**Kick-off: permanent magnet servo motor**

Our customer rents out packing and handling modules. Between hires the motors are unbolted, hosed down, knocked about and refitted by people in a hurry. They need a robust small servo motor for horizontal axes, where nothing has to be held once the power is off.

**Duty.** 1.3 N m continuous from standstill up to 3000 rpm (410 W), with 4 N m for short peaks. The amplifier sits in a cabinet and works from a 670 V DC link. Surrounding air reaches 40 °C and there is no fan. The motor is bolted to an aluminium machine plate.

**Shaft loads.** Belt pulleys put 400 N radially on the middle of the shaft end, with 80 N axially in either direction. The bearings should last 20,000 hours at full speed and load.

**Interfaces, with sizes from IEC 60072:**
- 100 mm square flange, four 9 mm holes for M8 cap screws on a 115 mm circle, screwed in from the motor's side or the machine's
- pilot 95 j6, 3 mm high
- shaft end 14 k6 x 30 mm with a 5 x 5 x 20 key and an M5 centre thread, its shoulder in the plane of the mounting face
- separate power and feedback cables with M23 plugs

**Room.** At most 210 mm behind the mounting face, no wider than the flange, and at most 105 mm above the shaft's axis including the connections. One person fits it overhead, so 5 kg is the limit.

**Feedback.** The angle within one turn must be known at switch-on without homing, to one arc minute.

**Environment.** IP67 with the cables plugged in.

**Service.** The customer's workshop must be able to change the feedback device and the connectors without cutting or soldering a lead.

**Volume and cost.** 3000 a year. This is a middle-priced product: it must not cost like a precision special, but a motor that comes back from hire dead costs the customer more than the motor did.

The designer's answer:

**What the duty asks**

Three things pull against each other: torque without a fan, a stiff shaft under belt load, and only 210 mm of length that must also hold the feedback device and the connections. I start with the torque.

The flange is 100 mm square, and the M8 screws sit in its corners at 57.5 mm from the axis. That leaves room for a stator about 80 mm across. I choose a 49.5 mm bore and a 36 mm stack. The rotor is 48 mm over its magnets and 48.5 mm over its glass band, so the running gap is 0.5 mm. The shear at the rotor's surface is T / (2πr²L) = 1.3 / (2π x 0.02425² x 0.036), about 10 kPa. That is a reasonable load for a motor cooled only by air. The 4 N m peak asks for 30 kPa.

**Torque inside 210 mm**

A distributed winding would run smoothly, but its coil heads cross each other. If they stand 25 mm off each end of the stack, the motor grows by about 32 mm and passes 210 mm. Coils wound round single teeth stand only 9.1 mm proud, so I take twelve teeth and eight poles. Such a motor cogs 24 times a turn, every 15 degrees. I skew the two halves of the rotor by 7.5 degrees, half a period, to cancel most of it.

The 670 V link allows many turns and little current. I aim at 1.5 N m/A: about 0.9 A continuous and, with some saturation, 2.8 A at peak. At 3000 rpm the voltage between leads is 1.5/√3 x 314 = 272 V, 385 V at its crest, well under the link. Each tooth carries 128 turns of 0.355 mm wire, four coils in series per phase. That is about 60 m of wire and 10.4 ohms, so the copper loses 3 x 0.9² x 10.4 = 25 W cold and about 33 W warm. The iron sees 200 Hz. In 0.5 mm M400-50A sheet I estimate 12 W. Thinner sheet would save a few watts, but means more and dearer sheets in every stack, and copper is the larger loss.

At this volume stator and rotor each use 216,000 laminations a year, which pays for progressive dies. The rotor sheet has its flats set 3.75 degrees off its tab, so turning half of them over gives the skew from one die.

The 16 NdFeB magnets are glued to the flats. At full speed each pulls outward with 0.0071 x 0.022 x 314² = 15 N, little for 262 mm² of glue. The band is there because a loose magnet would wreck the motor.

Insulation follows from 670 V: I keep over 3 mm between wire and iron through air and along seams. Moulded PBT end insulators, a folded PET liner in each slot and a wedge with a blade between neighbouring phases do this.

**Holding the shaft**

The front bearing is centred 18 mm behind the mounting face and the rear one at 103.5 mm. The belt acts 15 mm in front. The front bearing therefore takes 400 x 118.5/85.5 = 554 N and the rear 154 N.

The front one is fixed and takes all thrust. The rear one floats with 0.02 mm of play and is pushed forward by a wave spring with 135 N. That exceeds 80 N of thrust plus the rotor's weight, so play never opens. A second fixed bearing would fight the aluminium body, which outgrows the shaft by 85.5 x 12e-6 x 60 = 0.06 mm when 60 K warmer. The spring loses only 7 N over that.

For the front I compare a 6203 and a 6204. With thrust and spring together at 215 N, the 6204 sees 0.56 x 554 + 1.9 x 215 = 720 N. Its 12.7 kN rating gives (12,700/720)³ = 5500 million turns, about 30,000 hours. The 6203 gives about 15,000 and fails the target. The rear 6202 sees 0.56 x 154 + 1.9 x 135 = 343 N; its 7.65 kN rating gives some 60,000 hours.

The C45 shaft has its highest nominal stress at the root of its 14 mm end: 6 N m / 269 mm³ = 22 MPa in bending, plus 7 MPa of shear at peak torque. Tripled for the sharp corner, the bending is 67 MPa, against some 250 MPa that C45 bears in endless reversals. The key carries 4/0.007 = 571 N, on 15 x 2 mm of flank 19 MPa, little for steel.

**A body that leaves the corners free**

A round tube held by long tie rods is cheap, but the rods want the same corners as the M8 screws. Instead I extrude a cross-shaped 6063 housing, 98 mm wide, with channels at the corners for the screws. Its arms take M5 threads at both ends. The stator is glued in, and a 3 mm dowel backs up the glue.

The front flange and the rear housing mix thick hubs and pads with thin walls, and their machined seats must be tight. I gravity cast both in A356. The cover is thin and even, so it is pressure die cast in A380 and only drilled.

O-rings of 1.5 mm cord seal both housing spigots and the connector feet, squeezed to 1.15 mm, 23%. The cover gasket gets the same squeeze, set by solid stops. The shaft seal goes in from the front with its open side outward, so water presses its lip onto the shaft.

**A rear end that comes apart**

A resolver is tougher but usually several arc minutes out. I buy an optical absolute encoder with its own bearings. One of its 2048 lines spans 10.5 arc minutes, so it must interpolate well beyond ten to one. It sits on a 1:10 taper, held by one M5 screw. A flat spring arm stops its body from turning.

Soldering the connector leads to the winding would save two plugs, but the workshop could then change no connector without a soldering iron. So a ring-shaped board behind the winding joins the coils and carries two keyed sockets, one for the phases and one for the two thermistors. The plugs reach them through windows in the bearing wall. The earth lead has its own M4 screw on a rib of the housing.

Assembly runs from the stator outward: stator into the housing from the rear, rotor with flange from the front on a guiding fixture, then the rear housing with no lead in the way. Wired connectors, encoder, arm and cover follow. For service the order reverses: the arm and encoder come off before the plugs can be reached. The taper has no key, so any encoder that has been off, old or new, must be aligned with direct current in two phases and the belt off, so that the shaft turns freely. The motor is then tried at low current, still without the belt, because a wrong angle can make it run away.

**Verdicts**

- 1.3 N m continuous, 40 °C: to be tested. 45 W over about 0.07 m² at 10 W/m²K would warm the body by 64 K, to 104 °C before any friction of seal and bearings, above what NBR seals like for long. I count on the machine plate to take part of the heat. It may not take enough, so the O-rings, cover gasket and bearing seals are FKM, which costs more, the gasket in a soft grade of 50 Shore A so that it does not bow the cover. Grease and encoder fit for this heat are still missing: before release both must be chosen for the heat measured, which costs more again, and the model names neither a grease nor the encoder's limit. The thermistors watch two of the three phases. At standstill the third can carry the crest, 0.9 x √2 = 1.3 A, and twice its usual loss unseen: it still needs a thermistor, or a limit on current over time in the amplifier.
- Safe to touch: missed. A body at 104 °C burns a hand: before release the module needs a perforated guard, outside the room given to the motor, which stays on until the thermistors show that it has cooled. Its holes, its distance from the body and its fixing have to be worked out, and whether the module has space for it must be checked with the customer. The guard slows the air, so the heat test must run with it fitted. The model lacks the guard.
- 3000 rpm on 670 V: met, 385 V at the crest plus some 30 V for the warm winding's resistance; at right angles to these 526 V are left for the inductance, of which an estimated 30 mH a phase takes about 80 V.
- 4 N m peak: to be tested. Shaft and key carry it, but the core's grip on the shaft, saturation and the magnets' resistance to it are unproven.
- 20,000 hours: met by calculation, 30,000 at the front bearing. Grease and seal lip are to be tested.
- Interfaces: met as drawn: flange 100 mm, 9 mm holes on 115 mm with 1.2 mm between an M8 head and the body, pilot 95 j6 x 3, shaft end 14 k6 x 30 with key and M5 thread, shoulder at the mounting face, two M23 connectors.
- Length: met, 186 of 210 mm over the cover's screw heads.
- Height: met, 91 of 105 mm over the connector caps; a cable plug 36 mm thick, the most that fits beside its neighbour, would reach 95 mm.
- Width: met, 98 mm behind the flange's 100 mm.
- Mass: met, estimated at 4.0 to 4.4 kg of the 5 kg.
- One arc minute: to be tested on the mounted encoder.
- IP67: to be tested. Push-on caps would only keep dirt out during transport, and these motors are hosed down off their machines. Each connector therefore has a screwed cap with a flat seal, which must be tight before the motor is washed.
- Service: no lead is cut or soldered. The taper locks itself, so the encoder is ordered with a thread for pressing it off; to be tested.
- Knocks in handling: not shown. The model names no shock limit for the encoder; one must be specified, and the bare motor drop-tested on shaft end and connectors.
- Cost: not costed; release waits for quotes at 3000 a year, above all for encoder and connectors.

Weak spots still open: only 1.2 mm of metal stands beside the cover's screw holes and 1.7 mm beside those in the rear shoulder, where the screws only pull; these walls must survive full tightening and the drops, or be thickened. The bearing plate and the connector feet are located by their screws alone. Paint is thin on a square edge, so the edges that machining leaves square on flange and rear housing are broken by 0.3 mm before paint; they are drawn sharp.

design.py (build123d, millimetres) builds the pieces and their assembly, and ends with product, the parts list, where each made piece names the folder of its shop programs. Its other words: bodies: what moves as one, the first standing still; joins: how the copies of a body hold; joints: a tree, each at 0 in the pose drawn; flexible: thin and springy; cables: drawn only; order: each copy with the way it comes from, and how far; show: about six seconds of the product at work; stands: false if it is held, hung or bolted down; mounted: what a wall, door or bench holds; in_place: wound, tied or threaded where it sits; yearly: how many are made in a year; spec: the ratings, loads, sizes and flows of such a product; drives: what moves each axis; tools: tool points with their payload; tolerances: datums, sizes and fits that matter, by piece. Part 1 of 2:

FILE: design.py
"""Permanent magnet servo motor: 100 mm flange, 1.3 N m, 3000 rpm, 12 slots, 8 poles, optical encoder, no brake.

Most pieces are built with their z along the motor's axis, toward the rear, and their y upward.
A station (..._AT) is a distance behind the mounting face.
"""
from functools import cache
from math import atan2, cos, degrees, dist, radians, sin, sqrt, tan

from build123d import *


# ---- Front flange: IEC 60072 FF115
FLANGE, FLANGE_T, FLANGE_R, FLANGE_DRAFT = 100, 12, 9, 1
BOLT_CIRCLE, BOLT_HOLE = 115, 9
PILOT_D, PILOT_H = 95, 3  # j6
NOTCH_W, NOTCH_DEPTH, NOTCH_SHIFT = 12, 7, 1.4  # room for the heads of the front screws
SPOT_FACE_D = 9.5  # their seats
RECESS_D, RECESS_FLOOR = 87, 7  # cored front face
NOSE_D, NOSE_AT = 46, 1.5  # faced behind the shaft's shoulder, so that a hub drawn against the shoulder runs clear
RIBS, RIB_T, RIB_TOP = 4, 4, 2
FRONT_HUB_D, LOBE_W, LOBE_R = 55, 9, 28  # the hub has four lobes for the screws of the bearing plate
LOBE_ANGLES = range(45, 360, 90)
SEAL_BORE, SEAL_D, SEAL_W, SEAL_STOP_D = 20, 35, 7, 31  # radial seal DIN 3760 20 x 35 x 7
SEAL_FLOOR = NOSE_AT + SEAL_W + 0.3
STOCK, CORE_DRAFT, CAST_R = 1, 3, 1.5  # machining stock, draft of short cores, inside radius of the castings
LEAD = 0.5  # lead-in chamfer

# ---- The cross-shaped section of the body, and its screws
HALF, ARM, DIAGONAL = 49, 33, 70  # half width, half width of an arm, x + y on the floor of a corner channel
EDGE_R, CHANNEL_R = 1.5, 4
SIDE_X, SIDE_Y, SIDE_R = 39, 22.5, 5  # the side arms are cut back to here behind the rear shoulder
SCREW_NEAR, SCREW_FAR = 28.5, 44
UPRIGHT = [(i * SCREW_NEAR, j * SCREW_FAR) for i, j in ((1, 1), (-1, 1), (-1, -1), (1, -1))]  # flange and cover screws
LYING = [(i * SCREW_FAR, j * SCREW_NEAR) for i, j in ((1, 1), (-1, 1), (-1, -1), (1, -1))]  # rear housing screws
PITCH = {2.5: 0.45, 3: 0.5, 4: 0.7, 5: 0.8}
M5_CLOSE, M5_CLEAR, M3_CLEAR = 5.3, 5.5, 3.4
M5_L, M5_THREAD, M5_DRILL = 16, 13.5, 16.5  # one length of screw for flange, shoulder and cover
M3_THREAD, M3_DRILL = 7.5, 9.5
DRILL_POINT = 140

# ---- Stator housing
HOUSING_AT, HOUSING_L = FLANGE_T, 94
FRONT_BORE, STATOR_BORE, REAR_BORE, EXTRUDED_BORE = 77.5, 80, 81.5, 76
SPIGOT_L, SPIGOT_PLAY, SPIGOT_WALL = 7, 0.05, 3.75
CORD, GROOVE_DEPTH, GROOVE_W, GROOVE_FROM = 1.5, 1.15, 2, 2  # O-ring grooves
FRONT_ORING, REAR_ORING, FOOT_ORING = 75, 79, 16  # bores
DOWEL_D, DOWEL_L, DOWEL_CLEAR, DOWEL_DRILL = 3, 8, 3.3, 5  # one dowel clocks each end bracket
FRONT_DOWEL, REAR_DOWEL = LYING[3], UPRIGHT[3]
STATOR_DOWEL_AT, STATOR_DOWEL_L = 72, 10  # under the nameplate, pressed in flush with sealant; its tip keys the stator

# ---- Rear housing
REAR_AT, REAR_L, SHOULDER_T, BODY_DRAFT = HOUSING_AT + HOUSING_L, 71, 7, 0.5
PAD_TOP, PAD_L, PAD_R = 58, 50, 0.8
WALL_T, ROOM_DRAFT = 5, 1.2  # bearing wall
ROOM = [(44.7, 16, 4), (34.5, 21, 4), (34.5, 29.5, 4), (27.5, 36.5, 4), (21.5, 36.5, 4), (19.5, 44.7, 4)]  # a quarter of the encoder room (x, y, radius)
REAR_HUB_D, REAR_HUB_FRONT, REAR_HUB_BACK, SHAFT_WAY = 44, -9, 9, 26
LEAD_D, NTC_LEAD_D = 1.8, 1.2
POST_R, POST_W, POST_TOP, POST_DRAFT = 38, 10, 59.5, 1  # ribs that rise to near the rim, where they are faced and tapped
POST_ANGLES, EARTH_ANGLE, EARTH_THREAD, EARTH_DRILL = (0, 180), 90, 8, 10  # two carry the torque arm, one the earth screw
LUG_T, LUG_L, LUG_ANGLE, WASHER_T = 0.8, 10.5, 190, 0.5
LEAD_WAY, LEAD_WAY_END = 15, 35  # bores from the pad into the room, which the plugs pass
FOOT_THREAD, FOOT_DRILL = 6, 7.5

# ---- Cover and its gasket
COVER_AT, COVER_T, COVER_DRAFT, COVER_EDGE = REAR_AT + REAR_L, 8, 1, 0.5
COVER_INSET = REAR_L * tan(radians(BODY_DRAFT))
HEAD_ROOM_R, HEAD_ROOM_DEPTH = 5.7, 4  # the corner screws only pull, and clamp through the solid stops
COVER_WALL, LIP_T, LIP_H, LIP_PLAY = 3, 2, 2, 0.6
GASKET_T, GASKET_GAP, STOP_R = 1.5, 1.15, 4  # soft FKM of 50 Shore A; the cover lands on four stops, which set the squeeze

# ---- Stator
CORE_STEEL = "electrical steel M400-50A"  # fully annealed non-oriented strip to EN 10106, for stator and rotor
SHEET, LAMINATIONS = 0.5, 72  # with its varnish; stator and half cores are stacked to height within half a sheet, so the count may vary
STACK_AT, STACK = 43, SHEET * LAMINATIONS
STACK_END = STACK_AT + STACK
STATOR_D, STATOR_ID = 79.9, 49.5  # 0.1 for an epoxy that is cured hot, so that the housing shrinks onto it
SLOTS, TOOTH_W, SLOT_FLOOR, SLOT_MOUTH, SLOT_R = 12, 8, 35.5, 1.8, 0.8
TIP_TOP, TIP_ROOT, PUNCH_R = 25.6, 26.6, 0.25
KEYWAY_W, KEYWAY_FLOOR = DOWEL_D + 0.1, 38.6  # behind the top tooth, for the housing's dowel
SLOT_ANGLE = 360 / SLOTS
FIRST_TOOTH = 150
TEETH = [FIRST_TOOTH + k * SLOT_ANGLE for k in range(SLOTS)]  # phases U, V, W in turn
SLOT_ANGLES = [a + SLOT_ANGLE / 2 for a in TEETH]

# ---- Winding and its insulation: over 3 from wire to iron through air or along any seam, for the 670 V link
LINER_T, LINER_R, LINER_PLAY, LINER_LIP, LINER_PROUD = 0.25, 0.6, 0.03, 1.8, 3.3
CAP_D, CAP_ID, CAP_T, CAP_WALL, CAP_H, CAP_DRAFT, CAP_PLAY = 76, 52.4, 3.5, 1.6, 12.5, 1, 0.1  # end insulator
CROWN_W, CROWN_H, CROWN_R = 8.6, 1.6, 1.5  # the wire bends over a crown on each tooth, which also covers the liners' ends and stops them
POCKET_IN, POCKET_OUT, POCKET_W = 28, 35, 4.8  # the tooth covers are cored out from the stack's side
HORN_R, HORN_T, HORN_H = 27.1, 1.2, 9.5
STUD_D, STUD_L, STUD_R, STUD_ANGLES = 2, 2.5, 36.6, (0, 150, 210)  # uneven studs pilot and clock each insulator on the stack
STUD_SLOT_W, STUD_SLOT_L = 2.1, 2.8  # they stand in radial slots, whose flanks centre the moulding however it shrinks
PEG_W, PEG_H, PEG_PLAY, PEG_ANGLES = 4, 4, 0.15, (15, 75, 255)  # uneven pegs guide the board before the pins reach it
PIN_D, PIN_L, PIN_DEPTH, PIN_PRESS, PIN_X, PIN_Y = 1, 10, 4, 0.02, 35.7, 2.3  # two terminal pins behind each tooth
BOSS_W, BOSS_H, BOSS_NOTCH = 2.8, 9, 11  # their bosses; the wall is notched for the winding needle
WIRE_D, WRAP_H = 0.355, 2
COIL_IN, COIL_OUT, COIL_GAP, COIL_HEAD = 27.8, 34.1, 0.65, 4  # 128 turns, with an aisle for the winding needle
COIL_TOP = CAP_T + CROWN_H + COIL_HEAD
BLADE_T, WEDGE_L, WEDGE_PLAY = 1, 54, 0.05  # a wedge shuts each slot, and its blade parts the two phases there from head to head
NTC_R, NTC_SIZE, NTC_ANGLES = 30.5, (5, 3, 2), (30, 90)

# ---- Connection board and its two sockets
BOARD_AT, BOARD_D, BOARD_ID, BOARD_T, NOTCH_R, PIN_HOLE = STACK_END + CAP_H, 76, 42, 1.6, 1, 1.4
BOARD_TOP = BOARD_AT + BOARD_T
SOCKET_H, SOCKET_WALL, NOSE_L, PLUG_L = 13, 0.8, 9, 10
PHASE_R, PHASE_ANGLE, PHASE_W, PHASE_PITCH, PHASE_ROWS, PHASE_WINDOW = 29.5, 135, 9.6, 4.2, 5.5, (12, 17)
PHASE_POLES = [(1, 1), (-1, 1), (-1, -1)]  # U, V, W; the fourth place is empty
SENSOR_R, SENSOR_ANGLE, SENSOR_W, SENSOR_PITCH, SENSOR_FOOT, SENSOR_WINDOW = 30, 60, 7, 3, (3.5, 5), (10, 14)
WINDOW_R = 2.5  # corners of the windows in the bearing wall, through which the plugs go in

# ---- Shaft and bearings
END_D, END_L = 14, 30  # IEC 60072 shaft end 14 k6 x 30
CENTRE_D, CENTRE_ANGLE, CENTRE_DEPTH, END_THREAD, END_DRILL = 8.1, 60, 4, 12.5, 17  # centre hole DIN 332 DS M5
KEY_W, KEY_L, KEY_DEPTH, KEY_AT = 5, 20, 3, -15  # DIN 6885 A 5 x 5 x 20
TRACK_D, SHOULDER_D, TRACK_AT = SEAL_BORE - 0.2, 17.7, 2.3  # the bearing passes over the seal's track without touching it; lead-in to DIN 3760
FRONT_BEARING, REAR_BEARING = (20, 28.6, 47, 14), (15, 21.4, 35, 11)  # bore, inner ring, outside, width: 6204 and 6202
FRONT_BEARING_AT, REAR_BEARING_AT, SEAT_PRESS, FLOAT_PLAY = 11, 98, 0.01, 0.02
FRONT_BEARING_END, REAR_BEARING_END = FRONT_BEARING_AT + FRONT_BEARING[3], REAR_BEARING_AT + REAR_BEARING[3]
CLAMP_T, CLAMP_PINCH, RELIEF_D = 1.9, 0.15, 41  # the fixed bearing stands proud of its hub, so that the plate clamps its outer ring
FRONT_HUB_END = FRONT_BEARING_END - CLAMP_PINCH
FRONT_CLIP_D, FRONT_CLIP_T, REAR_CLIP_D, REAR_CLIP_T, CLIP_PLAY = 19, 1.2, 14.3, 1, 0.1  # DIN 471 20 x 1.2 and 15 x 1 secure the pressed inner rings
COLLAR_D, REAR_NECK_D, TAIL_END_D, SHAFT_END = 27, 19, 14.8, 121
WAVE_ID, WAVE_T, WAVE_FREE, WAVE_GAP, WAVE_PRESS, WAVE_CLING = 28.6, 0.6, 4.2, 3, 0.15, 0.04  # 114 N/mm, 135 N; its split ring springs outward and clings in the seat
TAPER_D, TAPER_L, TAPER, TAPER_DEPTH, TAPER_THREAD, TAPER_DRILL = 9.25, 10, 0.1, 11, 22, 25  # 1:10 encoder taper

# ---- Rotor
POLES, CORE_FLAT, CORE_RIB = 8, 20, 0.8
RING_BORE, RING_PRESS = 23, 0.05  # bored H7
CORE_SEAT_D = RING_BORE + RING_PRESS
KNURL_DEPTH, CORE_PRESS = 0.4, 0.09  # a straight knurl on the core's seat, its crests ground true, bites into the punched bores
CORE_BORE, CORE_BORE_OVER = CORE_SEAT_D - CORE_PRESS, 0.06  # the band to which the lamination die is kept
TAB_W, TAB_H, TAB_PLAY, SKEW = 3.9, 1.2, 0.1, 7.5
MAGNET_W, MAGNET_L, ROTOR_D, BAND_T = 15, 17.5, 48, 0.25  # the magnets are shorter than the core, so that the rings never bear on them
RING_D, RING_T, STACK_PLAY = 46, 5, 2  # the rear ring is pressed home against the core wherever that ends; the seat has length to spare
CORE_SEAT_AT, CORE_SEAT_END = STACK_AT - RING_T, round(STACK_END + RING_T + STACK_PLAY)

# ---- Encoder and torque arm
ENCODER_AT, ENCODER_D, ENCODER_L, ENCODER_HOLES = 124, 56, 40, 22
ENCODER_SHAFT_D, ENCODER_SCREW_AT = 12, 151
PLUG_XY, PLUG_SIZE, PLUG_DEPTH = (14, 0), (5, 12, 14), 5
ARM_AT, ARM_T, ARM_EYE, ARM_W, ARM_H = REAR_AT + POST_TOP, 0.76, 7, 66, 55
LEAF_W, LEAF_SLOT, POST_LEAF, ENCODER_LEAF, ARM_PLUG_PLAY = 1.2, 1.2, 22, 25, 2  # the leaves reach so far each way from their eyes

# ---- M23 connectors and their caps
SOCKET_X, SOCKET_AT, FOOT, FOOT_T, FOOT_HOLES = 18, 142, 25, 3, 19.8  # M23 flange pattern
BARREL_Y, BARREL, BARREL_FRONT, BARREL_BACK, BACK_R = 19, 25, -24, 13, 40  # from the middle of the foot
NECK_D, FLUTE_W = 22.5, 3.5
DIMPLE_W, DIMPLE_L, DIMPLE_DEPTH, DIMPLE_FROM = 5, 4.5, 0.3, 3  # a shallow field in the top facet, near its front
M23, M23_L = 23, 18  # M23 x 1 for the nut of the cable's plug, under the dust cap
INSERT_D, INSERT_L, INSERT_SUNK, ELBOW_D, SWIVEL_D, SWIVEL_L = 19, 12, 9, 13, 17, 5
DUST_D, DUST_RIM_D, DUST_RIM_T, DUST_L, DUST_END = 26, 28, 2.5, 20, 3  # its end includes a flat seal, which lands on the connector's mouth before the skirt meets the barrel

# ---- Nameplate and warning label
PLATE_W, PLATE_L, PLATE_T, PLATE_AT, PLATE_R = 46, 77, 0.61, 54.5, 1.5
RIVET_X, RIVET_Z, RIVET_D, RIVET_L, RIVET_DRILL, RIVET_HOLE = 20, 29, 2, 5, 5.5, 2.5
RIVETS = [(i * RIVET_X, j * RIVET_Z) for i in (-1, 1) for j in (-1, 1)]
LABEL_W, LABEL_H, LABEL_R, LABEL_T, LABEL_X, LABEL_AT = 27, 21.3, 1.5, 0.15, -16, 176.9


# ---------------------------------------------------------------- sketches and cutters
def polar(r, angle):
    return r * cos(radians(angle)), r * sin(radians(angle))


def swung(x, y, angle):
    """A point turned about z."""
    return tuple(Vector(x, y).rotate(Axis.Z, angle))[:2]


def rounded(corners):
    """A polygon of (x, y) or (x, y, radius) corners."""
    with BuildSketch() as sketch:
        Polygon(*[c[:2] for c in corners], align=None)
        for radius in sorted({c[2] for c in corners if len(c) > 2}):
            spots = [c[:2] for c in corners if c[2:] == (radius,)]
            fillet([v for v in sketch.vertices() if any(dist(s, (v.X, v.Y)) < 1e-6 for s in spots)], radius)
    return sketch.sketch


def four_quarters(quarter):
    half = quarter + [(-x, y, r) for x, y, r in reversed(quarter)]
    return half + [(-x, -y, r) for x, y, r in half]


def cross_corners():
    """The section of the stator housing and of the rear shoulder."""
    foot = DIAGONAL - ARM
    return four_quarters([(HALF, ARM, EDGE_R), (foot, ARM, CHANNEL_R), (ARM, foot, CHANNEL_R), (ARM, HALF, EDGE_R)])


def rear_corners(inset=0.0):
    """The section behind the rear shoulder, drawn in by the draft."""
    half, arm, x, y, diagonal = HALF - inset, ARM - inset, SIDE_X - inset, SIDE_Y - inset, DIAGONAL - inset * sqrt(2)
    return four_quarters([(half, y, EDGE_R - inset), (x, y, SIDE_R + inset), (x, diagonal - x, CHANNEL_R / 2 - inset),
                          (arm, diagonal - arm, CHANNEL_R + inset), (arm, half, EDGE_R - inset)])


def room_sketch(inset=0.0):
    """The encoder room at the rim, or an outline that much inside it."""
    corners, inner = four_quarters(ROOM), []
    for before, (x, y, r), after in zip([corners[-1], *corners], corners, [*corners[1:], corners[0]]):
        a, b = (Vector(x - before[0], y - before[1]).normalized(), Vector(after[0] - x, after[1] - y).normalized())
        shift = (a + b).rotate(Axis.Z, 90) * inset / (1 + a.dot(b))
        inner.append((x + shift.X, y + shift.Y, r - inset if a.cross(b).Z > 0 else r + inset))
    return rounded(inner)


def screw_corners(radius):
    """Four pockets round the cover screws, open to the top and the side."""
    with BuildSketch() as sketch:
        with Locations(*[(x + (10 - radius) * (1 if x > 0 else -1), y + (10 - radius) * (1 if y > 0 else -1)) for x, y in UPRIGHT]):
            RectangleRounded(20, 20, radius)
    return sketch.sketch


def turned(profile):
    """A profile of (radius, z) or (radius, z, fillet) corners, turned about z."""
    section = rounded(profile)
    with BuildPart() as part:
        with BuildSketch(Plane.XZ):
            add(section)
        revolve(axis=Axis.Z)
    return part.part


def drafted(sketch, start, end, angle, floor_r=0.0):
    """A sketch drawn from z = start to z = end, narrowing by the draft angle, with its far edge rounded."""
    with BuildPart() as part:
        pull = Plane((0, 0, start), z_dir=(0, 0, end - start))
        for face in sketch.faces():
            with BuildPart():
                prism = extrude(face.moved(Pos(0, 0, start)), amount=abs(end - start), dir=pull.z_dir)
                draft(prism.faces().filter_by(Plane.XY, reverse=True), pull, angle)
        if floor_r:
            fillet(part.edges().group_by(Axis.Z)[-1 if end > start else 0], floor_r)
    return part.part


def point_of(d):
    return d / 2 / tan(radians(DRILL_POINT / 2))


def drilled(d, depth):
    """A blind hole from z = 0 toward -z."""
    return turned([(0, 0), (0, -depth - point_of(d)), (d / 2, -depth), (d / 2, 0)])


def tapped(d, thread, depth):
    """A blind tapped hole from z = 0 toward -z."""
    core = d - PITCH[d]
    return turned([(0, 0), (0, -depth - point_of(core)), (core / 2, -depth), (core / 2, -thread), (d / 2, -thread), (d / 2, 0)])


def spigot_profile(bore, face, way):
    """From a joint face along a spigot with its O-ring groove, to the lead-in at its end."""
    r, floor = (bore - SPIGOT_PLAY) / 2, bore / 2 - GROOVE_DEPTH
    steps = [(r, 0), (r, GROOVE_FROM), (floor, GROOVE_FROM), (floor, GROOVE_FROM + GROOVE_W), (r, GROOVE_FROM + GROOVE_W),
             (r, SPIGOT_L - LEAD), (r - LEAD, SPIGOT_L)]
    return [(x, face + way * z) for x, z in steps]


def slope(depth, draft=CORE_DRAFT):
    return depth * tan(radians(draft))


# ---------------------------------------------------------------- housing
@cache
def front_flange_casting():
    back, front, spigot_end, hub_end = FLANGE_T + STOCK, -PILOT_H - STOCK, FLANGE_T + SPIGOT_L + STOCK, FRONT_HUB_END + STOCK
    spigot, inner, hub, seat = FRONT_BORE / 2 + STOCK, FRONT_BORE / 2 - SPIGOT_WALL, FRONT_HUB_D / 2, FRONT_BEARING[2] / 2 - STOCK
    with BuildSketch() as plate:
        RectangleRounded(FLANGE, FLANGE, FLANGE_R)
    with BuildSketch() as pockets:
        Circle(RECESS_D / 2 - CAST_R)
        Circle(NOSE_D / 2 + CAST_R, mode=Mode.SUBTRACT)
        with PolarLocations(0, RIBS // 2, angular_range=180):
            Rectangle(FLANGE, RIB_T, mode=Mode.SUBTRACT)
        fillet(pockets.vertices(), 3 * CAST_R)
    with BuildSketch() as notches:
        with Locations(*[(x, y + (NOTCH_SHIFT + NOTCH_W / 2) * (1 if y > 0 else -1)) for x, y in UPRIGHT]):
            SlotOverall(2 * NOTCH_W, NOTCH_W, rotation=90)
    with BuildSketch() as cores:
        with PolarLocations(BOLT_CIRCLE / 2, 4, 45):
            Circle(BOLT_HOLE / 2 - STOCK)
    with BuildSketch() as lobes:
        with PolarLocations(LOBE_R - LOBE_W / 2, len(LOBE_ANGLES), LOBE_ANGLES[0]):
            SlotOverall(2 * LOBE_W, LOBE_W)
    with BuildPart() as casting:
        add(drafted(plate.sketch, back, -STOCK, FLANGE_DRAFT))
        add(turned([(0, -STOCK), (0, front), (PILOT_D / 2 + STOCK - 0.2, front), (PILOT_D / 2 + STOCK - 0.1, -STOCK)]))
        add(drafted(notches.sketch, front, NOTCH_DEPTH - STOCK, FLANGE_DRAFT), mode=Mode.SUBTRACT)
        add(turned([(0, back), (spigot + slope(SPIGOT_L, 2), back), (spigot, spigot_end), (0, spigot_end)]))
        # the hollow between spigot and hub, and the hub
        add(turned([(0, FLANGE_T), (inner - slope(SPIGOT_L), FLANGE_T, CAST_R), (inner, spigot_end), (0, spigot_end)]), mode=Mode.SUBTRACT)
        add(turned([(0, FLANGE_T - 1), (hub + 3, FLANGE_T - 1), (hub + 3, FLANGE_T), (hub + slope(hub_end - FLANGE_T, 2), FLANGE_T, CAST_R), (hub, hub_end), (0, hub_end)]))
        add(drafted(lobes.sketch, FLANGE_T, hub_end, 2))
        # the front face is sunk between pilot and nose, and cored out between the ribs
        add(turned([(0, front), (RECESS_D / 2 + 0.4, front), (RECESS_D / 2 + 0.1, RIB_TOP, 0.8), (NOSE_D / 2 - 0.1, RIB_TOP, 0.8), (NOSE_D / 2 - 0.2, NOSE_AT - STOCK), (0, NOSE_AT - STOCK)]), mode=Mode.SUBTRACT)
        add(drafted(pockets.sketch, RIB_TOP, RECESS_FLOOR, CORE_DRAFT, CAST_R), mode=Mode.SUBTRACT)
        add(drafted(cores.sketch, -STOCK, back, 2), mode=Mode.SUBTRACT)
        add(turned([(0, -STOCK), (SEAL_D / 2 - STOCK, -STOCK), (SEAL_D / 2 - STOCK - slope(SEAL_FLOOR), SEAL_FLOOR - STOCK, 1), (SEAL_STOP_D / 2 - STOCK - 0.1, SEAL_FLOOR - STOCK),
                    (SEAL_STOP_D / 2 - STOCK - 0.3, FRONT_BEARING_AT + STOCK), (seat - slope(hub_end - FRONT_BEARING_AT, 2), FRONT_BEARING_AT + STOCK, CAST_R), (seat, hub_end), (0, hub_end)]), mode=Mode.SUBTRACT)
    return casting.part


def flange_bore_profile():
    """Hub end, bearing seat, relief for the bearing's seal, seat of the shaft seal, face of the nose."""
    seat = FRONT_BEARING[2] / 2
    return [(seat + LEAD, FRONT_HUB_END), (seat, FRONT_HUB_END - LEAD), (seat, FRONT_BEARING_AT), (RELIEF_D / 2, FRONT_BEARING_AT), (RELIEF_D / 2 - LEAD, FRONT_BEARING_AT - LEAD),
            (SEAL_STOP_D / 2, FRONT_BEARING_AT - LEAD), (SEAL_STOP_D / 2, SEAL_FLOOR), (SEAL_D / 2, SEAL_FLOOR), (SEAL_D / 2, NOSE_AT + 2 * LEAD), (SEAL_D / 2 + LEAD, NOSE_AT),
            (NOSE_D / 2 + 1, NOSE_AT)]


CLAMP_SCREWS = [polar(LOBE_R, a) for a in LOBE_ANGLES]


def make_front_flange():
    far, inner = FLANGE, FRONT_BORE / 2 - SPIGOT_WALL - 2
    dowel, thread = drilled(DOWEL_CLEAR, DOWEL_DRILL), tapped(3, M3_THREAD, M3_DRILL)
    with BuildPart() as flange:
        add(front_flange_casting())
        add(turned([(far, FLANGE_T), *spigot_profile(FRONT_BORE, FLANGE_T, 1), (inner, FLANGE_T + SPIGOT_L), (inner, far), (far, far)]), mode=Mode.SUBTRACT)
        add(turned([(far, 0), (PILOT_D / 2, 0), (PILOT_D / 2, LEAD - PILOT_H), (PILOT_D / 2 - LEAD, -PILOT_H), (inner, -PILOT_H), (inner, -far), (far, -far)]), mode=Mode.SUBTRACT)
        add(turned([(0, far), (inner, far), (inner, FRONT_HUB_END), *flange_bore_profile(), (NOSE_D / 2 + 1, -far), (0, -far)]), mode=Mode.SUBTRACT)
        with PolarLocations(BOLT_CIRCLE / 2, 4, 45):
            Hole(BOLT_HOLE / 2)
        with Locations(*[Location((x, y, 0), (180, 0, 0)) for x, y in UPRIGHT]):
            CounterBoreHole(M5_CLEAR / 2, SPOT_FACE_D / 2, NOTCH_DEPTH, FLANGE_T)
        with Locations((*FRONT_DOWEL, FLANGE_T)):
            add(dowel, mode=Mode.SUBTRACT)
        with Locations(*[(x, y, FRONT_HUB_END) for x, y in CLAMP_SCREWS]):
            add(thread, mode=Mode.SUBTRACT)
    return flange.part


def make_bearing_plate():
    """Clamps the fixed bearing's outer ring against the flange's shoulder."""
    with BuildPart() as plate:
        with BuildSketch() as outline:
            Circle(FRONT_HUB_D / 2)
            with Locations(*CLAMP_SCREWS):
                Circle(LOBE_W / 2)
            fillet([v for v in outline.vertices() if abs(dist((v.X, v.Y), (0, 0)) - FRONT_HUB_D / 2) < 1e-6 and abs(v.Y) > 1], 2)
            Circle(RELIEF_D / 2, mode=Mode.SUBTRACT)
            with Locations(*CLAMP_SCREWS):
                Circle(M3_CLEAR / 2, mode=Mode.SUBTRACT)
        extrude(amount=CLAMP_T)
    return plate.part


def housing_bore_profile():
    """Three bores that fall from the rear, so that one chucking cuts them: rear spigot, stator, front spigot."""
    step, stop = HOUSING_L - SPIGOT_L - LEAD, STACK_AT - HOUSING_AT
    return [(REAR_BORE / 2 + LEAD, HOUSING_L), (REAR_BORE / 2, HOUSING_L - 2 * LEAD), (REAR_BORE / 2, step), (STATOR_BORE / 2, step - 3 * LEAD),
            (STATOR_BORE / 2, stop), (FRONT_BORE / 2, stop), (FRONT_BORE / 2, 2 * LEAD), (FRONT_BORE / 2 + LEAD, 0)]


def make_stator_housing():
    section = rounded(cross_corners())
    bore, thread, rivet = turned([(0, HOUSING_L), *housing_bore_profile(), (0, 0)]), tapped(5, M5_THREAD, M5_DRILL), drilled(RIVET_D, RIVET_DRILL)
    dowel = drilled(DOWEL_D, DOWEL_L / 2)
    with BuildPart() as housing:
        extrude(section, amount=HOUSING_L)
        add(bore, mode=Mode.SUBTRACT)
        with Locations(*[Location((x, y, 0), (180, 0, 0)) for x, y in UPRIGHT], *[Pos(x, y, HOUSING_L) for x, y in LYING]):
            add(thread, mode=Mode.SUBTRACT)
        with Locations(*[Location((x, HALF, PLATE_AT - HOUSING_AT + z), (-90, 0, 0)) for x, z in RIVETS]):
            add(rivet, mode=Mode.SUBTRACT)
        with Locations(Location((*FRONT_DOWEL, 0), (180, 0, 0)), Pos(*REAR_DOWEL, HOUSING_L)):
            add(dowel, mode=Mode.SUBTRACT)
        with Locations(Location((0, HALF, STATOR_DOWEL_AT - HOUSING_AT), (-90, 0, 0))):
            Hole(DOWEL_D / 2, STATOR_DOWEL_L)
    return housing.part


POSTS, EARTH_XY = [polar(POST_R, a) for a in POST_ANGLES], polar(POST_R, EARTH_ANGLE)
REAR_SEAT_FLOOR = REAR_BEARING_END + WAVE_GAP - REAR_AT
SOCKETS = [(i * SOCKET_X, SOCKET_AT - REAR_AT) for i in (-1, 1)]
FOOT_SCREWS = [(x + i * FOOT_HOLES / 2, z + j * FOOT_HOLES / 2) for x, z in SOCKETS for i in (-1, 1) for j in (-1, 1)]


@cache
def rear_housing_casting():
    face, rim, spigot_end, hub_end = -STOCK, REAR_L + STOCK, -SPIGOT_L - STOCK, REAR_HUB_FRONT - STOCK
    spigot, inner, hub, seat = REAR_BORE / 2 + STOCK, REAR_BORE / 2 - SPIGOT_WALL, REAR_HUB_D / 2, REAR_BEARING[2] / 2 - STOCK
    top = HALF - slope(PAD_L + STOCK, BODY_DRAFT)
    blend = rounded([(top, PAD_L, PAD_R), (top - slope(2, BODY_DRAFT), PAD_L + 2), (top - 1, PAD_L + 2), (top - 1, PAD_L - 1), (top + 2, PAD_L - 1), (top + 2, PAD_L)])
    with BuildSketch() as pad:
        with Locations((0, HALF - 3)):
            Rectangle(2 * ARM, PAD_TOP + 1.5 * STOCK - HALF + 3, align=(Align.CENTER, Align.MIN))
    with BuildSketch() as posts:
        with Locations(*[Rot(0, 0, a) * Pos(POST_R + POST_W / 2, 0) for a in (*POST_ANGLES, EARTH_ANGLE)]):
            SlotOverall(2 * POST_W, POST_W)
        Rectangle(2 * HALF - 4, 2 * HALF - 4, mode=Mode.INTERSECT)
    with BuildSketch() as windows:
        for r, angle, size in ((PHASE_R, PHASE_ANGLE, PHASE_WINDOW), (SENSOR_R, SENSOR_ANGLE, SENSOR_WINDOW)):
            with PolarLocations(r, 1, angle):
                RectangleRounded(*size, WINDOW_R)
    with BuildPart() as casting:
        add(drafted(rounded(rear_corners()), face, rim, BODY_DRAFT))
        add(drafted(rounded(cross_corners()), face, SHOULDER_T, BODY_DRAFT))
        add(drafted(pad.sketch, face, PAD_L, BODY_DRAFT))
        fillet([e for e in casting.edges().filter_by(Axis.X) if abs(e.center().Z - PAD_L) < 0.01 and e.center().Y > PAD_TOP], CAST_R + STOCK)
        with BuildSketch(Plane.YZ):  # the blend at the foot of the pad
            add(blend)
        extrude(amount=ARM - EDGE_R, both=True)
        add(drafted(room_sketch(), rim, WALL_T, ROOM_DRAFT, CAST_R), mode=Mode.SUBTRACT)
        add(drafted(posts.sketch, WALL_T, POST_TOP + STOCK, POST_DRAFT))
        add(turned([(inner, spigot_end), (spigot, spigot_end), (spigot + slope(SPIGOT_L, 2), face), (spigot, 1), (inner - slope(SPIGOT_L), 1)]))
        add(turned([(0, face - 1), (inner - slope(SPIGOT_L) + 0.1, face - 1), (inner - slope(SPIGOT_L), 0, CAST_R), (0, 0)]), mode=Mode.SUBTRACT)
        add(turned([(0, hub_end), (hub, hub_end), (hub + slope(-hub_end, 2), 0, CAST_R), (hub + 2, 0), (hub + 2, WALL_T), (hub, WALL_T, CAST_R), (hub - 0.3, REAR_HUB_BACK, CAST_R), (0, REAR_HUB_BACK)]))
        add(turned([(0, hub_end), (seat, hub_end), (seat - slope(REAR_SEAT_FLOOR - hub_end, 2), REAR_SEAT_FLOOR - STOCK, CAST_R), (SHAFT_WAY / 2, REAR_SEAT_FLOOR - STOCK),
                    (SHAFT_WAY / 2 + 0.2, REAR_HUB_BACK), (0, REAR_HUB_BACK)]), mode=Mode.SUBTRACT)
        for end in (REAR_HUB_BACK, -2 * CAST_R):  # the windows widen toward both halves of the die
            add(drafted(windows.sketch, 0, end, -CORE_DRAFT), mode=Mode.SUBTRACT)
    return casting.part


def rear_seat_profile():
    seat = (REAR_BEARING[2] + FLOAT_PLAY) / 2
    return [(seat + LEAD, REAR_HUB_FRONT), (seat, REAR_HUB_FRONT + LEAD), (seat, REAR_SEAT_FLOOR), (SHAFT_WAY / 2 - 1, REAR_SEAT_FLOOR)]


def make_rear_housing():
    far, hub, inner = FLANGE, REAR_HUB_D / 2 + 2, REAR_BORE / 2 - SPIGOT_WALL - 2
    cover_thread, post_thread, foot_thread = tapped(5, M5_THREAD, M5_DRILL), tapped(3, M3_THREAD, M3_DRILL), tapped(2.5, FOOT_THREAD, FOOT_DRILL)
    dowel, earth_thread = drilled(DOWEL_CLEAR, DOWEL_DRILL), tapped(4, EARTH_THREAD, EARTH_DRILL)
    with BuildPart() as housing:
        add(rear_housing_casting())
        add(turned([(far, 0), *spigot_profile(REAR_BORE, 0, -1), (inner, -SPIGOT_L), (inner, -far), (far, -far)]), mode=Mode.SUBTRACT)
        add(turned([(0, -far), (hub, -far), (hub, REAR_HUB_FRONT), *rear_seat_profile(), (0, REAR_SEAT_FLOOR)]), mode=Mode.SUBTRACT)
        split(bisect_by=Plane.XY.offset(REAR_L), keep=Keep.BOTTOM)
        split(bisect_by=Plane((0, PAD_TOP, 0), z_dir=(0, 1, 0)), keep=Keep.BOTTOM)
        with Locations(*[(x, y, POST_TOP) for x, y in (*POSTS, EARTH_XY)]):
            Cylinder(SPOT_FACE_D / 2, 2 * STOCK, align=(Align.CENTER, Align.CENTER, Align.MIN), mode=Mode.SUBTRACT)
        with Locations((*EARTH_XY, POST_TOP)):
            add(earth_thread, mode=Mode.SUBTRACT)
        with Locations(*[(x, y, SHOULDER_T) for x, y in LYING]):
            Hole(M5_CLEAR / 2, SHOULDER_T)
        with Locations(Location((*REAR_DOWEL, 0), (180, 0, 0))):
            add(dowel, mode=Mode.SUBTRACT)
        with Locations(*[(x, y, REAR_L) for x, y in UPRIGHT]):
            add(cover_thread, mode=Mode.SUBTRACT)
        with Locations(*[(x, y, POST_TOP) for x, y in POSTS]):
            add(post_thread, mode=Mode.SUBTRACT)
        with Locations(*[Location((x, PAD_TOP, z), (-90, 0, 0)) for x, z in SOCKETS]):
            Hole(LEAD_WAY / 2, PAD_TOP - LEAD_WAY_END)
        with Locations(*[Location((x, PAD_TOP, z), (-90, 0, 0)) for x, z in FOOT_SCREWS]):
            add(foot_thread, mode=Mode.SUBTRACT)
    return housing.part


@cache
def cover_casting():
    outline = rounded(rear_corners(COVER_INSET))
    stops, heads = screw_corners(STOP_R), screw_corners(HEAD_ROOM_R + slope(HEAD_ROOM_DEPTH, 2))
    with BuildSketch() as landing:
        add(outline)
        add(stops, mode=Mode.INTERSECT)
    with BuildPart() as cover:
        add(drafted(outline, GASKET_GAP, COVER_T, COVER_DRAFT, COVER_EDGE))
        add(drafted(heads, COVER_T, COVER_T - HEAD_ROOM_DEPTH, 2), mode=Mode.SUBTRACT)
        extrude(landing.sketch, amount=GASKET_GAP, dir=(0, 0, 1))
        add(drafted(room_sketch(LIP_PLAY), GASKET_GAP, -LIP_H, CORE_DRAFT))
        add(drafted(room_sketch(LIP_PLAY + LIP_T), -LIP_H, COVER_T - COVER_WALL, CORE_DRAFT, 0.6), mode=Mode.SUBTRACT)
    return cover.part


def make_cover():
    with BuildPart() as cover:
        add(cover_casting())
        with Locations(*UPRIGHT):
            Hole(M5_CLOSE / 2)
    return cover.part


def make_cover_gasket():
    outline, room, stops = rounded(rear_corners(COVER_INSET + 0.1)), room_sketch(), screw_corners(STOP_R + 0.3)
    with BuildPart() as gasket:
        with BuildSketch():
            add(outline)
            add(room, mode=Mode.SUBTRACT)
            add(stops, mode=Mode.SUBTRACT)
        extrude(amount=GASKET_T)
    return gasket.part


def make_nameplate():
    with BuildPart() as plate:
        with BuildSketch():
            RectangleRounded(PLATE_W, PLATE_L, PLATE_R)
            with Locations(*RIVETS):
                Circle(RIVET_HOLE / 2, mode=Mode.SUBTRACT)
        extrude(amount=PLATE_T)
    return plate.part


def label_corners():
    return [(-LABEL_W / 2, 0, LABEL_R), (LABEL_W / 2, 0, LABEL_R), (0, LABEL_H, LABEL_R)]


def make_warning_label():
    outline = rounded(label_corners())
    with BuildPart() as label:
        extrude(outline, amount=LABEL_T)
    return label.part


# ---------------------------------------------------------------- stator
def slot_half_width(x):
    """Half the width of a slot, x from the axis; the teeth have parallel sides."""
    return x * tan(radians(SLOT_ANGLE / 2)) - TOOTH_W / 2 / cos(radians(SLOT_ANGLE / 2))


def slot_corners():
    side = [(STATOR_ID / 2 - 1, SLOT_MOUTH / 2, PUNCH_R), (TIP_TOP, SLOT_MOUTH / 2, PUNCH_R), (TIP_ROOT, slot_half_width(TIP_ROOT), 2 * PUNCH_R), (SLOT_FLOOR, slot_half_width(SLOT_FLOOR), SLOT_R)]
    return [(x, -y, r) for x, y, r in side] + side[::-1]


def keyway_corners():
    half, out = KEYWAY_W / 2, STATOR_D / 2 + 2 * PUNCH_R
    return [(-half, KEYWAY_FLOOR, PUNCH_R), (half, KEYWAY_FLOOR, PUNCH_R), (half, out, PUNCH_R), (-half, out, PUNCH_R)]


STUDS = [polar(STUD_R, a) for a in STUD_ANGLES]
PINS = [swung(PIN_X, side * PIN_Y, a) for a in TEETH for side in (-1, 1)]  # start and end of each coil


def make_stator_lamination():
    slot, keyway = rounded(slot_corners()), rounded(keyway_corners())
    with BuildPart() as lamination:
        with BuildSketch():
            Circle(STATOR_D / 2)
            Circle(STATOR_ID / 2, mode=Mode.SUBTRACT)
            with PolarLocations(0, SLOTS, SLOT_ANGLES[0]):
                add(slot, mode=Mode.SUBTRACT)
            add(keyway, mode=Mode.SUBTRACT)
            with Locations(*[Rot(0, 0, a) * Pos(STUD_R, 0) for a in STUD_ANGLES]):
                SlotOverall(STUD_SLOT_L, STUD_SLOT_W, mode=Mode.SUBTRACT)
        extrude(amount=SHEET)
    return lamination.part


def tooth_crown():
    """What stands on one tooth cover: the crown, the horn that keeps the coil out of the bore, and the bosses of two pins."""
    wall = CAP_D / 2 - CAP_WALL / 2
    crown = rounded([(-CROWN_W / 2, CAP_T), (CROWN_W / 2, CAP_T), (CROWN_W / 2, CAP_T + CROWN_H, CROWN_R), (-CROWN_W / 2, CAP_T + CROWN_H, CROWN_R)])
    with BuildSketch() as horn:
        with Locations((HORN_R, 0)):
            RectangleRounded(HORN_T, TOOTH_W, 0.4)
    with BuildSketch() as bosses:
        with Locations((PIN_X, PIN_Y), (PIN_X, -PIN_Y)):
            RectangleRounded(BOSS_W, BOSS_W, 0.4)
    with BuildPart() as tooth:
        with BuildSketch(Plane.YZ.offset(HORN_R)):
            add(crown)
        extrude(amount=wall - HORN_R)
        add(drafted(horn.sketch, CAP_T, HORN_H, CAP_DRAFT))
        add(drafted(bosses.sketch, CAP_T, BOSS_H, CAP_DRAFT / 2))
    return tooth.part


@cache
def make_end_insulator():
    """z = 0 lies on the stack. Its slots widen toward the stack, so that they find the liners' ends."""
    outer, lean, floor = CAP_D / 2, slope(CAP_H - CAP_T, CAP_DRAFT), SLOT_FLOOR + CAP_PLAY
    side = [(STATOR_ID / 2, slot_half_width(STATOR_ID / 2) + CAP_PLAY), (floor, slot_half_width(floor) + CAP_PLAY, SLOT_R)]
    slot = drafted(rounded([(x, -y, *r) for x, y, *r in side] + side[::-1]), CAP_T, 0, -CORE_DRAFT)
    with BuildSketch() as pocket:
        with Locations(((POCKET_IN + POCKET_OUT) / 2, 0)):
            RectangleRounded(POCKET_OUT - POCKET_IN, POCKET_W, 0.8)
    with BuildSketch() as notch:
        with Locations((outer - CAP_WALL, 0)):
            Rectangle(3 * CAP_WALL, BOSS_NOTCH)
    with BuildSketch() as peg:
        with Locations((outer - CAP_WALL / 2, 0)):
            RectangleRounded(CAP_WALL - 0.1, PEG_W, 0.7)
    pocket, notch, peg = drafted(pocket.sketch, 0, CAP_T, CAP_DRAFT), drafted(notch.sketch, CAP_H, BOSS_H, CORE_DRAFT), drafted(peg.sketch, CAP_H, CAP_H + PEG_H, CAP_DRAFT)
    stud, crown = turned([(0, 0), (0, -STUD_L), (STUD_D / 2 - 0.3, -STUD_L), (STUD_D / 2 - 0.03, 0.5 - STUD_L), (STUD_D / 2, 0)]), tooth_crown()
    with BuildPart() as insulator:
        add(turned([(CAP_ID / 2 + lean, 0), (outer, 0), (outer + lean, CAP_T), (outer, CAP_H), (outer - CAP_WALL, CAP_H), (outer - CAP_WALL - lean, CAP_T), (CAP_ID / 2, CAP_T)]))
        with PolarLocations(0, SLOTS, SLOT_ANGLES[0]):
            add(slot, mode=Mode.SUBTRACT)
        with PolarLocations(0, SLOTS, FIRST_TOOTH):
            add(pocket, mode=Mode.SUBTRACT)
            add(notch, mode=Mode.SUBTRACT)
            add(crown)
        with Locations(*[(x, y, BOSS_H) for x, y in PINS]):
            Hole((PIN_D - PIN_PRESS) / 2, PIN_DEPTH)
        with Locations(*[Rot(0, 0, a) for a in PEG_ANGLES]):
            add(peg)
        with Locations(*STUDS):
            add(stud)
    return insulator.part


def make_terminal_pin():
    """The knurl on its lower end is left off"""
    with BuildPart() as pin:
        Cylinder(PIN_D / 2, PIN_L, align=(Align.CENTER, Align.CENTER, Align.MIN))
        chamfer(pin.edges().filter_by(GeomType.CIRCLE), PIN_D / 4)
    return pin.part


def fold_room(angle):
    """From a corner of the slot to where the liner's fold begins."""
    return (LINER_R + LINER_T + LINER_PLAY) * tan(radians(angle / 2))


LINER_FOLD = 90 + SLOT_ANGLE / 2
LIP_FOLD = degrees(atan2(slot_half_width(TIP_ROOT) - SLOT_MOUTH / 2, TIP_ROOT - TIP_TOP)) - SLOT_ANGLE / 2
LINER_BACK, LINER_L = SLOT_FLOOR - LINER_PLAY, STACK + 2 * LINER_PROUD
LINER_FLAT = slot_half_width(SLOT_FLOOR) - fold_room(LINER_FOLD)
LINER_LEG = (SLOT_FLOOR - TIP_ROOT) / cos(radians(SLOT_ANGLE / 2)) - fold_room(LINER_FOLD) - fold_room(LIP_FOLD)


def make_slot_liner():
    """A U of film with two lips under the tips of the teeth; its back lies on z = 0, its length along y."""
    r = LINER_R + LINER_T / 2
    with BuildPart() as liner:
        with BuildSketch(Plane.XZ):
            with BuildLine():
                back = Line((0, LINER_T / 2), (LINER_FLAT, LINER_T / 2))
                fold = JernArc(back @ 1, back % 1, r, LINER_FOLD)
                leg = PolarLine(fold @ 1, LINER_LEG, LINER_FOLD)
                knee = JernArc(leg @ 1, leg % 1, r, LIP_FOLD)
                PolarLine(knee @ 1, LINER_LIP, LINER_FOLD + LIP_FOLD)
            trace(line_width=LINER_T)
            mirror(about=Plane.YZ)
        extrude(amount=LINER_L / 2, both=True)
    return liner.part


def wedge_corners():
    """The head lies on the liner's lips and legs, under both coils; the blade reaches the liner's back."""
    gap, lean = LINER_PLAY + LINER_T + WEDGE_PLAY, SLOT_ANGLE / 2
    root = swung(TIP_ROOT, slot_half_width(TIP_ROOT), -lean)[0]
    knee, wing = (swung(x, -TOOTH_W / 2 - gap, lean) for x in (root + gap * tan(radians(LIP_FOLD / 2)), COIL_IN - WEDGE_PLAY))
    lip = [a - b for a, b in zip(knee, polar(LINER_LIP, lean + LIP_FOLD))]
    side = [lip, knee, wing, (wing[0] + slope(wing[1] - BLADE_T / 2, lean), BLADE_T / 2), (SLOT_FLOOR - gap, BLADE_T / 2)]
    return [(x, -y) for x, y in side] + [(x, y) for x, y in side[::-1]]


def make_slot_wedge():
    section = rounded(wedge_corners())
    with BuildPart() as wedge:
        extrude(section, amount=WEDGE_L / 2, both=True)
    return wedge.part


def make_coil():
    """One tooth's winding, about the x axis; its two ends are wrapped round their pins and soldered."""
    inside = TOOTH_W / 2 + LINER_T + 2 * LINER_PLAY
    length, wrap = STACK + 2 * (CAP_T + CROWN_H), STACK / 2 + BOSS_H + WIRE_D
    with BuildPart() as coil:
        for x in (COIL_IN, COIL_OUT):
            half = x * tan(radians(SLOT_ANGLE / 2)) - COIL_GAP
            with BuildSketch(Plane.YZ.offset(x)):
                RectangleRounded(2 * half, length + 2 * COIL_HEAD, half - inside + CROWN_R)
        loft(ruled=True)
        with BuildSketch(Plane.YZ):
            RectangleRounded(2 * inside, length, CROWN_R)
        extrude(amount=STATOR_D, mode=Mode.SUBTRACT)
        for y in (-PIN_Y, PIN_Y):
            start, end = Vector(COIL_OUT - 2, y, length / 2 + COIL_HEAD - WIRE_D), Vector(PIN_X, y, wrap + WRAP_H / 4)
            with BuildSketch(Plane(start, z_dir=end - start)):
                Circle(WIRE_D / 2)
            extrude(amount=(end - start).length)
            with Locations((PIN_X, y, wrap + WRAP_H / 2)):
                Cylinder(PIN_D / 2 + WIRE_D, WRAP_H)
                Cylinder(PIN_D / 2 + 0.02, WRAP_H, mode=Mode.SUBTRACT)
    return coil.part


def make_thermistor():
    with BuildPart() as bead:
        Box(*NTC_SIZE, align=(Align.CENTER, Align.CENTER, Align.MIN))
        fillet(bead.edges().filter_by(Axis.Z), 1)
    return bead.part


PHASE_LEGS = [(i * PHASE_PITCH / 2, j * PHASE_ROWS / 2) for i, j in PHASE_POLES]
PHASE_PADS = [swung(PHASE_R + x, y, PHASE_ANGLE) for x, y in PHASE_LEGS]


def make_connection_board():
    with BuildPart() as board:
        with BuildSketch():
            Circle(BOARD_D / 2)
            Circle(BOARD_ID / 2, mode=Mode.SUBTRACT)
            with Locations(*[Rot(0, 0, a) * Pos(CAP_D / 2, 0) for a in PEG_ANGLES]):
                RectangleRounded(2 * (CAP_WALL + PEG_PLAY), PEG_W + 2 * PEG_PLAY, NOTCH_R, mode=Mode.SUBTRACT)
            with Locations(*PINS, *PHASE_PADS):
                Circle(PIN_HOLE / 2, mode=Mode.SUBTRACT)
            with PolarLocations(SENSOR_R, 1, SENSOR_ANGLE):
                RectangleRounded(*SENSOR_FOOT, NOTCH_R, mode=Mode.SUBTRACT)
        extrude(amount=BOARD_T)
    return board.part


def nose_sketch(width):
    """Square, with one corner cut off as its key."""
    with BuildSketch() as nose:
        Rectangle(width - 2 * SOCKET_WALL, width - 2 * SOCKET_WALL)
        chamfer(nose.vertices().group_by(Axis.X)[-1].sort_by(Axis.Y)[0], width / 5)
    return nose.sketch


def socket_shell(width):
    nose = nose_sketch(width)
    with BuildPart() as shell:
        Box(width, width, SOCKET_H, align=(Align.CENTER, Align.CENTER, Align.MIN))
        with BuildSketch(Plane.XY.offset(SOCKET_H)):
            add(nose)
        extrude(amount=-NOSE_L, mode=Mode.SUBTRACT)
    return shell.part


def make_phase_socket():
    with BuildPart() as socket:
        add(socket_shell(PHASE_W))
        with BuildSketch():
            with Locations(*PHASE_LEGS):
                Circle(PIN_D / 2)
        extrude(amount=-BOARD_T - 1)
    return socket.part


def make_sensor_socket():
    """The thermistors' sleeved leads enter through its foot, which clips into the board, and touch none of the board's copper."""
    with BuildPart() as socket:
        add(socket_shell(SENSOR_W))
        with BuildSketch():
            RectangleRounded(*SENSOR_FOOT, NOTCH_R)
        extrude(amount=-BOARD_T)
    return socket.part

def make_latching_plug(width):
    """z = 0 lies on the socket's rim. Its crimped contacts and the socket's pins meet inside and are left off"""
    nose = nose_sketch(width)
    with BuildPart() as plug:
        extrude(nose, amount=NOSE_L - LEAD, dir=(0, 0, -1))
        chamfer(plug.edges().group_by(Axis.Z)[0], LEAD)
        Box(width, width, PLUG_L, align=(Align.CENTER, Align.CENTER, Align.MIN))
        with Locations((0, width / 2, PLUG_L / 4)):  # the latch rocks on a web
            Box(width / 3, 1.2, 1, align=(Align.CENTER, Align.MIN, Align.CENTER))
        with Locations((0, width / 2 + 1.2, PLUG_L)):
            Box(width / 3, 1, 1.4 * PLUG_L, align=(Align.CENTER, Align.MIN, Align.MAX))
    return plug.part


# ---------------------------------------------------------------- rotor
FRONT_SEAT_D, REAR_SEAT_D = FRONT_BEARING[0] + SEAT_PRESS, REAR_BEARING[0] + SEAT_PRESS
SHAFT_GROOVES = [(FRONT_CLIP_D, FRONT_BEARING_AT - FRONT_CLIP_T - CLIP_PLAY, FRONT_BEARING_AT), (REAR_CLIP_D, REAR_BEARING_END, REAR_BEARING_END + REAR_CLIP_T + CLIP_PLAY)]
TAB_FLOOR = CORE_BORE / 2 - TAB_H - 0.3
TAB_WAY = (STACK_AT - TAB_W / 2, CORE_SEAT_END + TAB_W)  # the keyway for the laminations' tabs runs out at the rear


def shaft_front_profile():
    """Shaft end, shoulder, seal track, bearing seat, collar; track and seat meet at the retaining ring's groove."""
    end, track, seat, collar = END_D / 2, TRACK_D / 2, FRONT_SEAT_D / 2, COLLAR_D / 2
    return [(end - LEAD, -END_L), (end, LEAD - END_L), (end, 0), (SHOULDER_D / 2, 0), (track, TRACK_AT), (track, FRONT_BEARING_AT - 2 * LEAD), (seat, FRONT_BEARING_AT - LEAD),
            (seat, FRONT_BEARING_END), (collar, FRONT_BEARING_END), (collar, CORE_SEAT_AT)]


def shaft_rear_profile():
    tail, seat, neck, core, seat_end = TAIL_END_D / 2, REAR_SEAT_D / 2, REAR_NECK_D / 2, CORE_SEAT_D / 2, REAR_BEARING_END + 3
    return [(tail - LEAD, SHAFT_END), (tail, SHAFT_END - LEAD), (tail, seat_end + LEAD), (seat, seat_end), (seat, REAR_BEARING_AT), (neck, REAR_BEARING_AT),
            (neck, CORE_SEAT_END + 2 * LEAD), (core - LEAD, CORE_SEAT_END + 2 * LEAD), (core, CORE_SEAT_END), (core, CORE_SEAT_AT)]


def taper_profile():
    return [(TAPER_D / 2, SHAFT_END), ((TAPER_D - TAPER * TAPER_DEPTH) / 2, SHAFT_END - TAPER_DEPTH)]


def centre_profile():
    cone = (CENTRE_D - M5_CLOSE) / 2 / tan(radians(CENTRE_ANGLE / 2))
    return [(0, CENTRE_DEPTH + point_of(M5_CLOSE) - END_L), (M5_CLOSE / 2, CENTRE_DEPTH - END_L), (M5_CLOSE / 2, cone - END_L), (CENTRE_D / 2, -END_L)]


def make_shaft():
    """The knurled seat of the core is drawn plain, at the diameter of its crests"""
    body = turned([*centre_profile(), *shaft_front_profile(), *shaft_rear_profile()[::-1], *taper_profile(), (0, SHAFT_END - TAPER_DEPTH)])
    front_thread, rear_thread = tapped(5, END_THREAD, END_DRILL), tapped(5, TAPER_THREAD, TAPER_DRILL)
    with BuildPart() as shaft:
        add(body)
        for d, start, end in SHAFT_GROOVES:
            with BuildSketch(Plane.XY.offset(start)):
                Circle(COLLAR_D / 2)
                Circle(d / 2, mode=Mode.SUBTRACT)
            extrude(amount=end - start, mode=Mode.SUBTRACT)
        with Locations(Location((0, 0, -END_L), (180, 0, 0))):
            add(front_thread, mode=Mode.SUBTRACT)
        with Locations((0, 0, SHAFT_END)):
            add(rear_thread, mode=Mode.SUBTRACT)
        with BuildSketch(Plane((0, END_D / 2 - KEY_DEPTH, KEY_AT), x_dir=(0, 0, 1), z_dir=(0, 1, 0))):
            SlotOverall(KEY_L, KEY_W)
        extrude(amount=KEY_W, mode=Mode.SUBTRACT)
        with BuildSketch(Plane((0, TAB_FLOOR, sum(TAB_WAY) / 2), x_dir=(0, 0, 1), z_dir=(0, 1, 0))):
            SlotOverall(TAB_WAY[1] - TAB_WAY[0], TAB_W + TAB_PLAY)
        extrude(amount=KEY_W, mode=Mode.SUBTRACT)
    return shaft.part


POLE_ANGLES = [90 + SKEW / 2 + k * 360 / POLES for k in range(POLES)]  # off the tab by half the skew: a turned-over lamination lies at the other half


def rotor_corners():
    half = MAGNET_W / 2 + PUNCH_R + 0.05
    pole = [(CORE_FLAT + CORE_RIB, -half), (CORE_FLAT, -half), (CORE_FLAT, half), (CORE_FLAT + CORE_RIB, half)]
    return [(*swung(x, y, a), PUNCH_R) for a in POLE_ANGLES for x, y in pole]


def make_rotor_lamination():
    outline = rounded(rotor_corners())
    with BuildPart() as lamination:
        with BuildSketch():
            add(outline)
            Circle(CORE_BORE / 2, mode=Mode.SUBTRACT)
            with Locations((0, CORE_BORE / 2)):
                RectangleRounded(TAB_W, 2 * TAB_H, PUNCH_R)
        extrude(amount=SHEET)
    return lamination.part


def make_balance_ring():
    with BuildPart() as ring:
        with BuildSketch():
            Circle(RING_D / 2)
            Circle(RING_BORE / 2, mode=Mode.SUBTRACT)
        extrude(amount=RING_T)
        chamfer(ring.edges().filter_by(GeomType.CIRCLE), LEAD)
    return ring.part


def make_magnet():
    with BuildPart() as magnet:
        with BuildSketch():
            Circle(ROTOR_D / 2)
            with Locations((CORE_FLAT, 0)):
                Rectangle(ROTOR_D, MAGNET_W, align=(Align.MIN, Align.CENTER), mode=Mode.INTERSECT)
        extrude(amount=MAGNET_L / 2, both=True)
    return magnet.part


def make_rotor_band():
    return turned([(ROTOR_D / 2, 0), (ROTOR_D / 2 + BAND_T, 0), (ROTOR_D / 2 + BAND_T, STACK), (ROTOR_D / 2, STACK)])


def make_key():
    with BuildPart() as key:
        with BuildSketch():
            SlotOverall(KEY_L, KEY_W, rotation=90)
        extrude(amount=KEY_W)
    return key.part


# ---------------------------------------------------------------- bearings and seals
def ball_track(radius, width):
    """The deep groove in which the balls carry the axial load."""
    return [(radius, width / 2 - 2), (radius - 1.2, width / 2, 2.5), (radius, width / 2 + 2)]


def make_inner_ring(bearing):
    bore, ring, width = bearing[0] / 2, bearing[1] / 2, bearing[3]
    return turned([(bore, 0, 0.6), (ring, 0), *ball_track(ring, width), (ring, width), (bore, width, 0.6)])


def make_outer_ring(bearing):
    """With its balls and seals."""
    bore, ring, outside, width = bearing[0] / 2, bearing[1] / 2 + 0.03, bearing[2] / 2, bearing[3]
    land = outside - (ring - bore)
    return turned([(ring, 0.3), *ball_track(ring, width), (ring, width - 0.3), (land, width - 0.3), (land, width), (outside, width, 0.6), (outside, 0, 0.6), (land, 0), (land, 0.3)])


def make_retaining_ring(groove, thickness, width):
    """Open at the bottom, with two eyes for the pliers."""
    eyes = [(side * 2.6, -sqrt((groove / 2 + width * 0.85) ** 2 - 2.6 ** 2)) for side in (-1, 1)]
    with BuildPart() as ring:
        with BuildSketch():
            Circle(groove / 2 + width)
            with Locations(*eyes):
                Circle(1.7)
                Circle(0.85, mode=Mode.SUBTRACT)
            Circle(groove / 2, mode=Mode.SUBTRACT)
            Rectangle(2.2, groove, align=(Align.CENTER, Align.MAX), mode=Mode.SUBTRACT)
        extrude(amount=thickness)
    return ring.part


def make_wave_spring():
    """Three waves in a split ring, drawn a little into both of its seats."""
    outside = REAR_BEARING[2] + FLOAT_PLAY + WAVE_CLING
    mean, rise = (outside + WAVE_ID) / 4, (WAVE_GAP + 2 * WAVE_PRESS - WAVE_T) / 2
    with BuildPart() as spring:
        for angle in range(35, 386, 10):
            with BuildSketch(Plane((*polar(mean, angle), WAVE_GAP / 2 + rise * cos(radians(3 * angle))), x_dir=polar(1, angle), z_dir=polar(1, angle + 90))):
                Rectangle((outside - WAVE_ID) / 2, WAVE_T)
        loft()
    return spring.part


def make_shaft_seal():
    """Its back lies on z = 0. It is fitted with the open side outward, so that water presses the lip onto the shaft."""
    shaft, outside = SEAL_BORE / 2, SEAL_D / 2 + 0.1
    return turned([(shaft + 0.3, 0), (outside - LEAD, 0), (outside, LEAD), (outside, SEAL_W), (outside - 1.7, SEAL_W), (outside - 1.7, 1.5), (shaft + 2, 1.5), (shaft + 2, 6),
                   (shaft + 0.6, 6), (shaft - 0.3, 5), (shaft + 0.8, 2)])


def make_o_ring(bore):
    with BuildPart() as ring:
        Torus((bore + CORD) / 2, CORD / 2)
    return ring.part
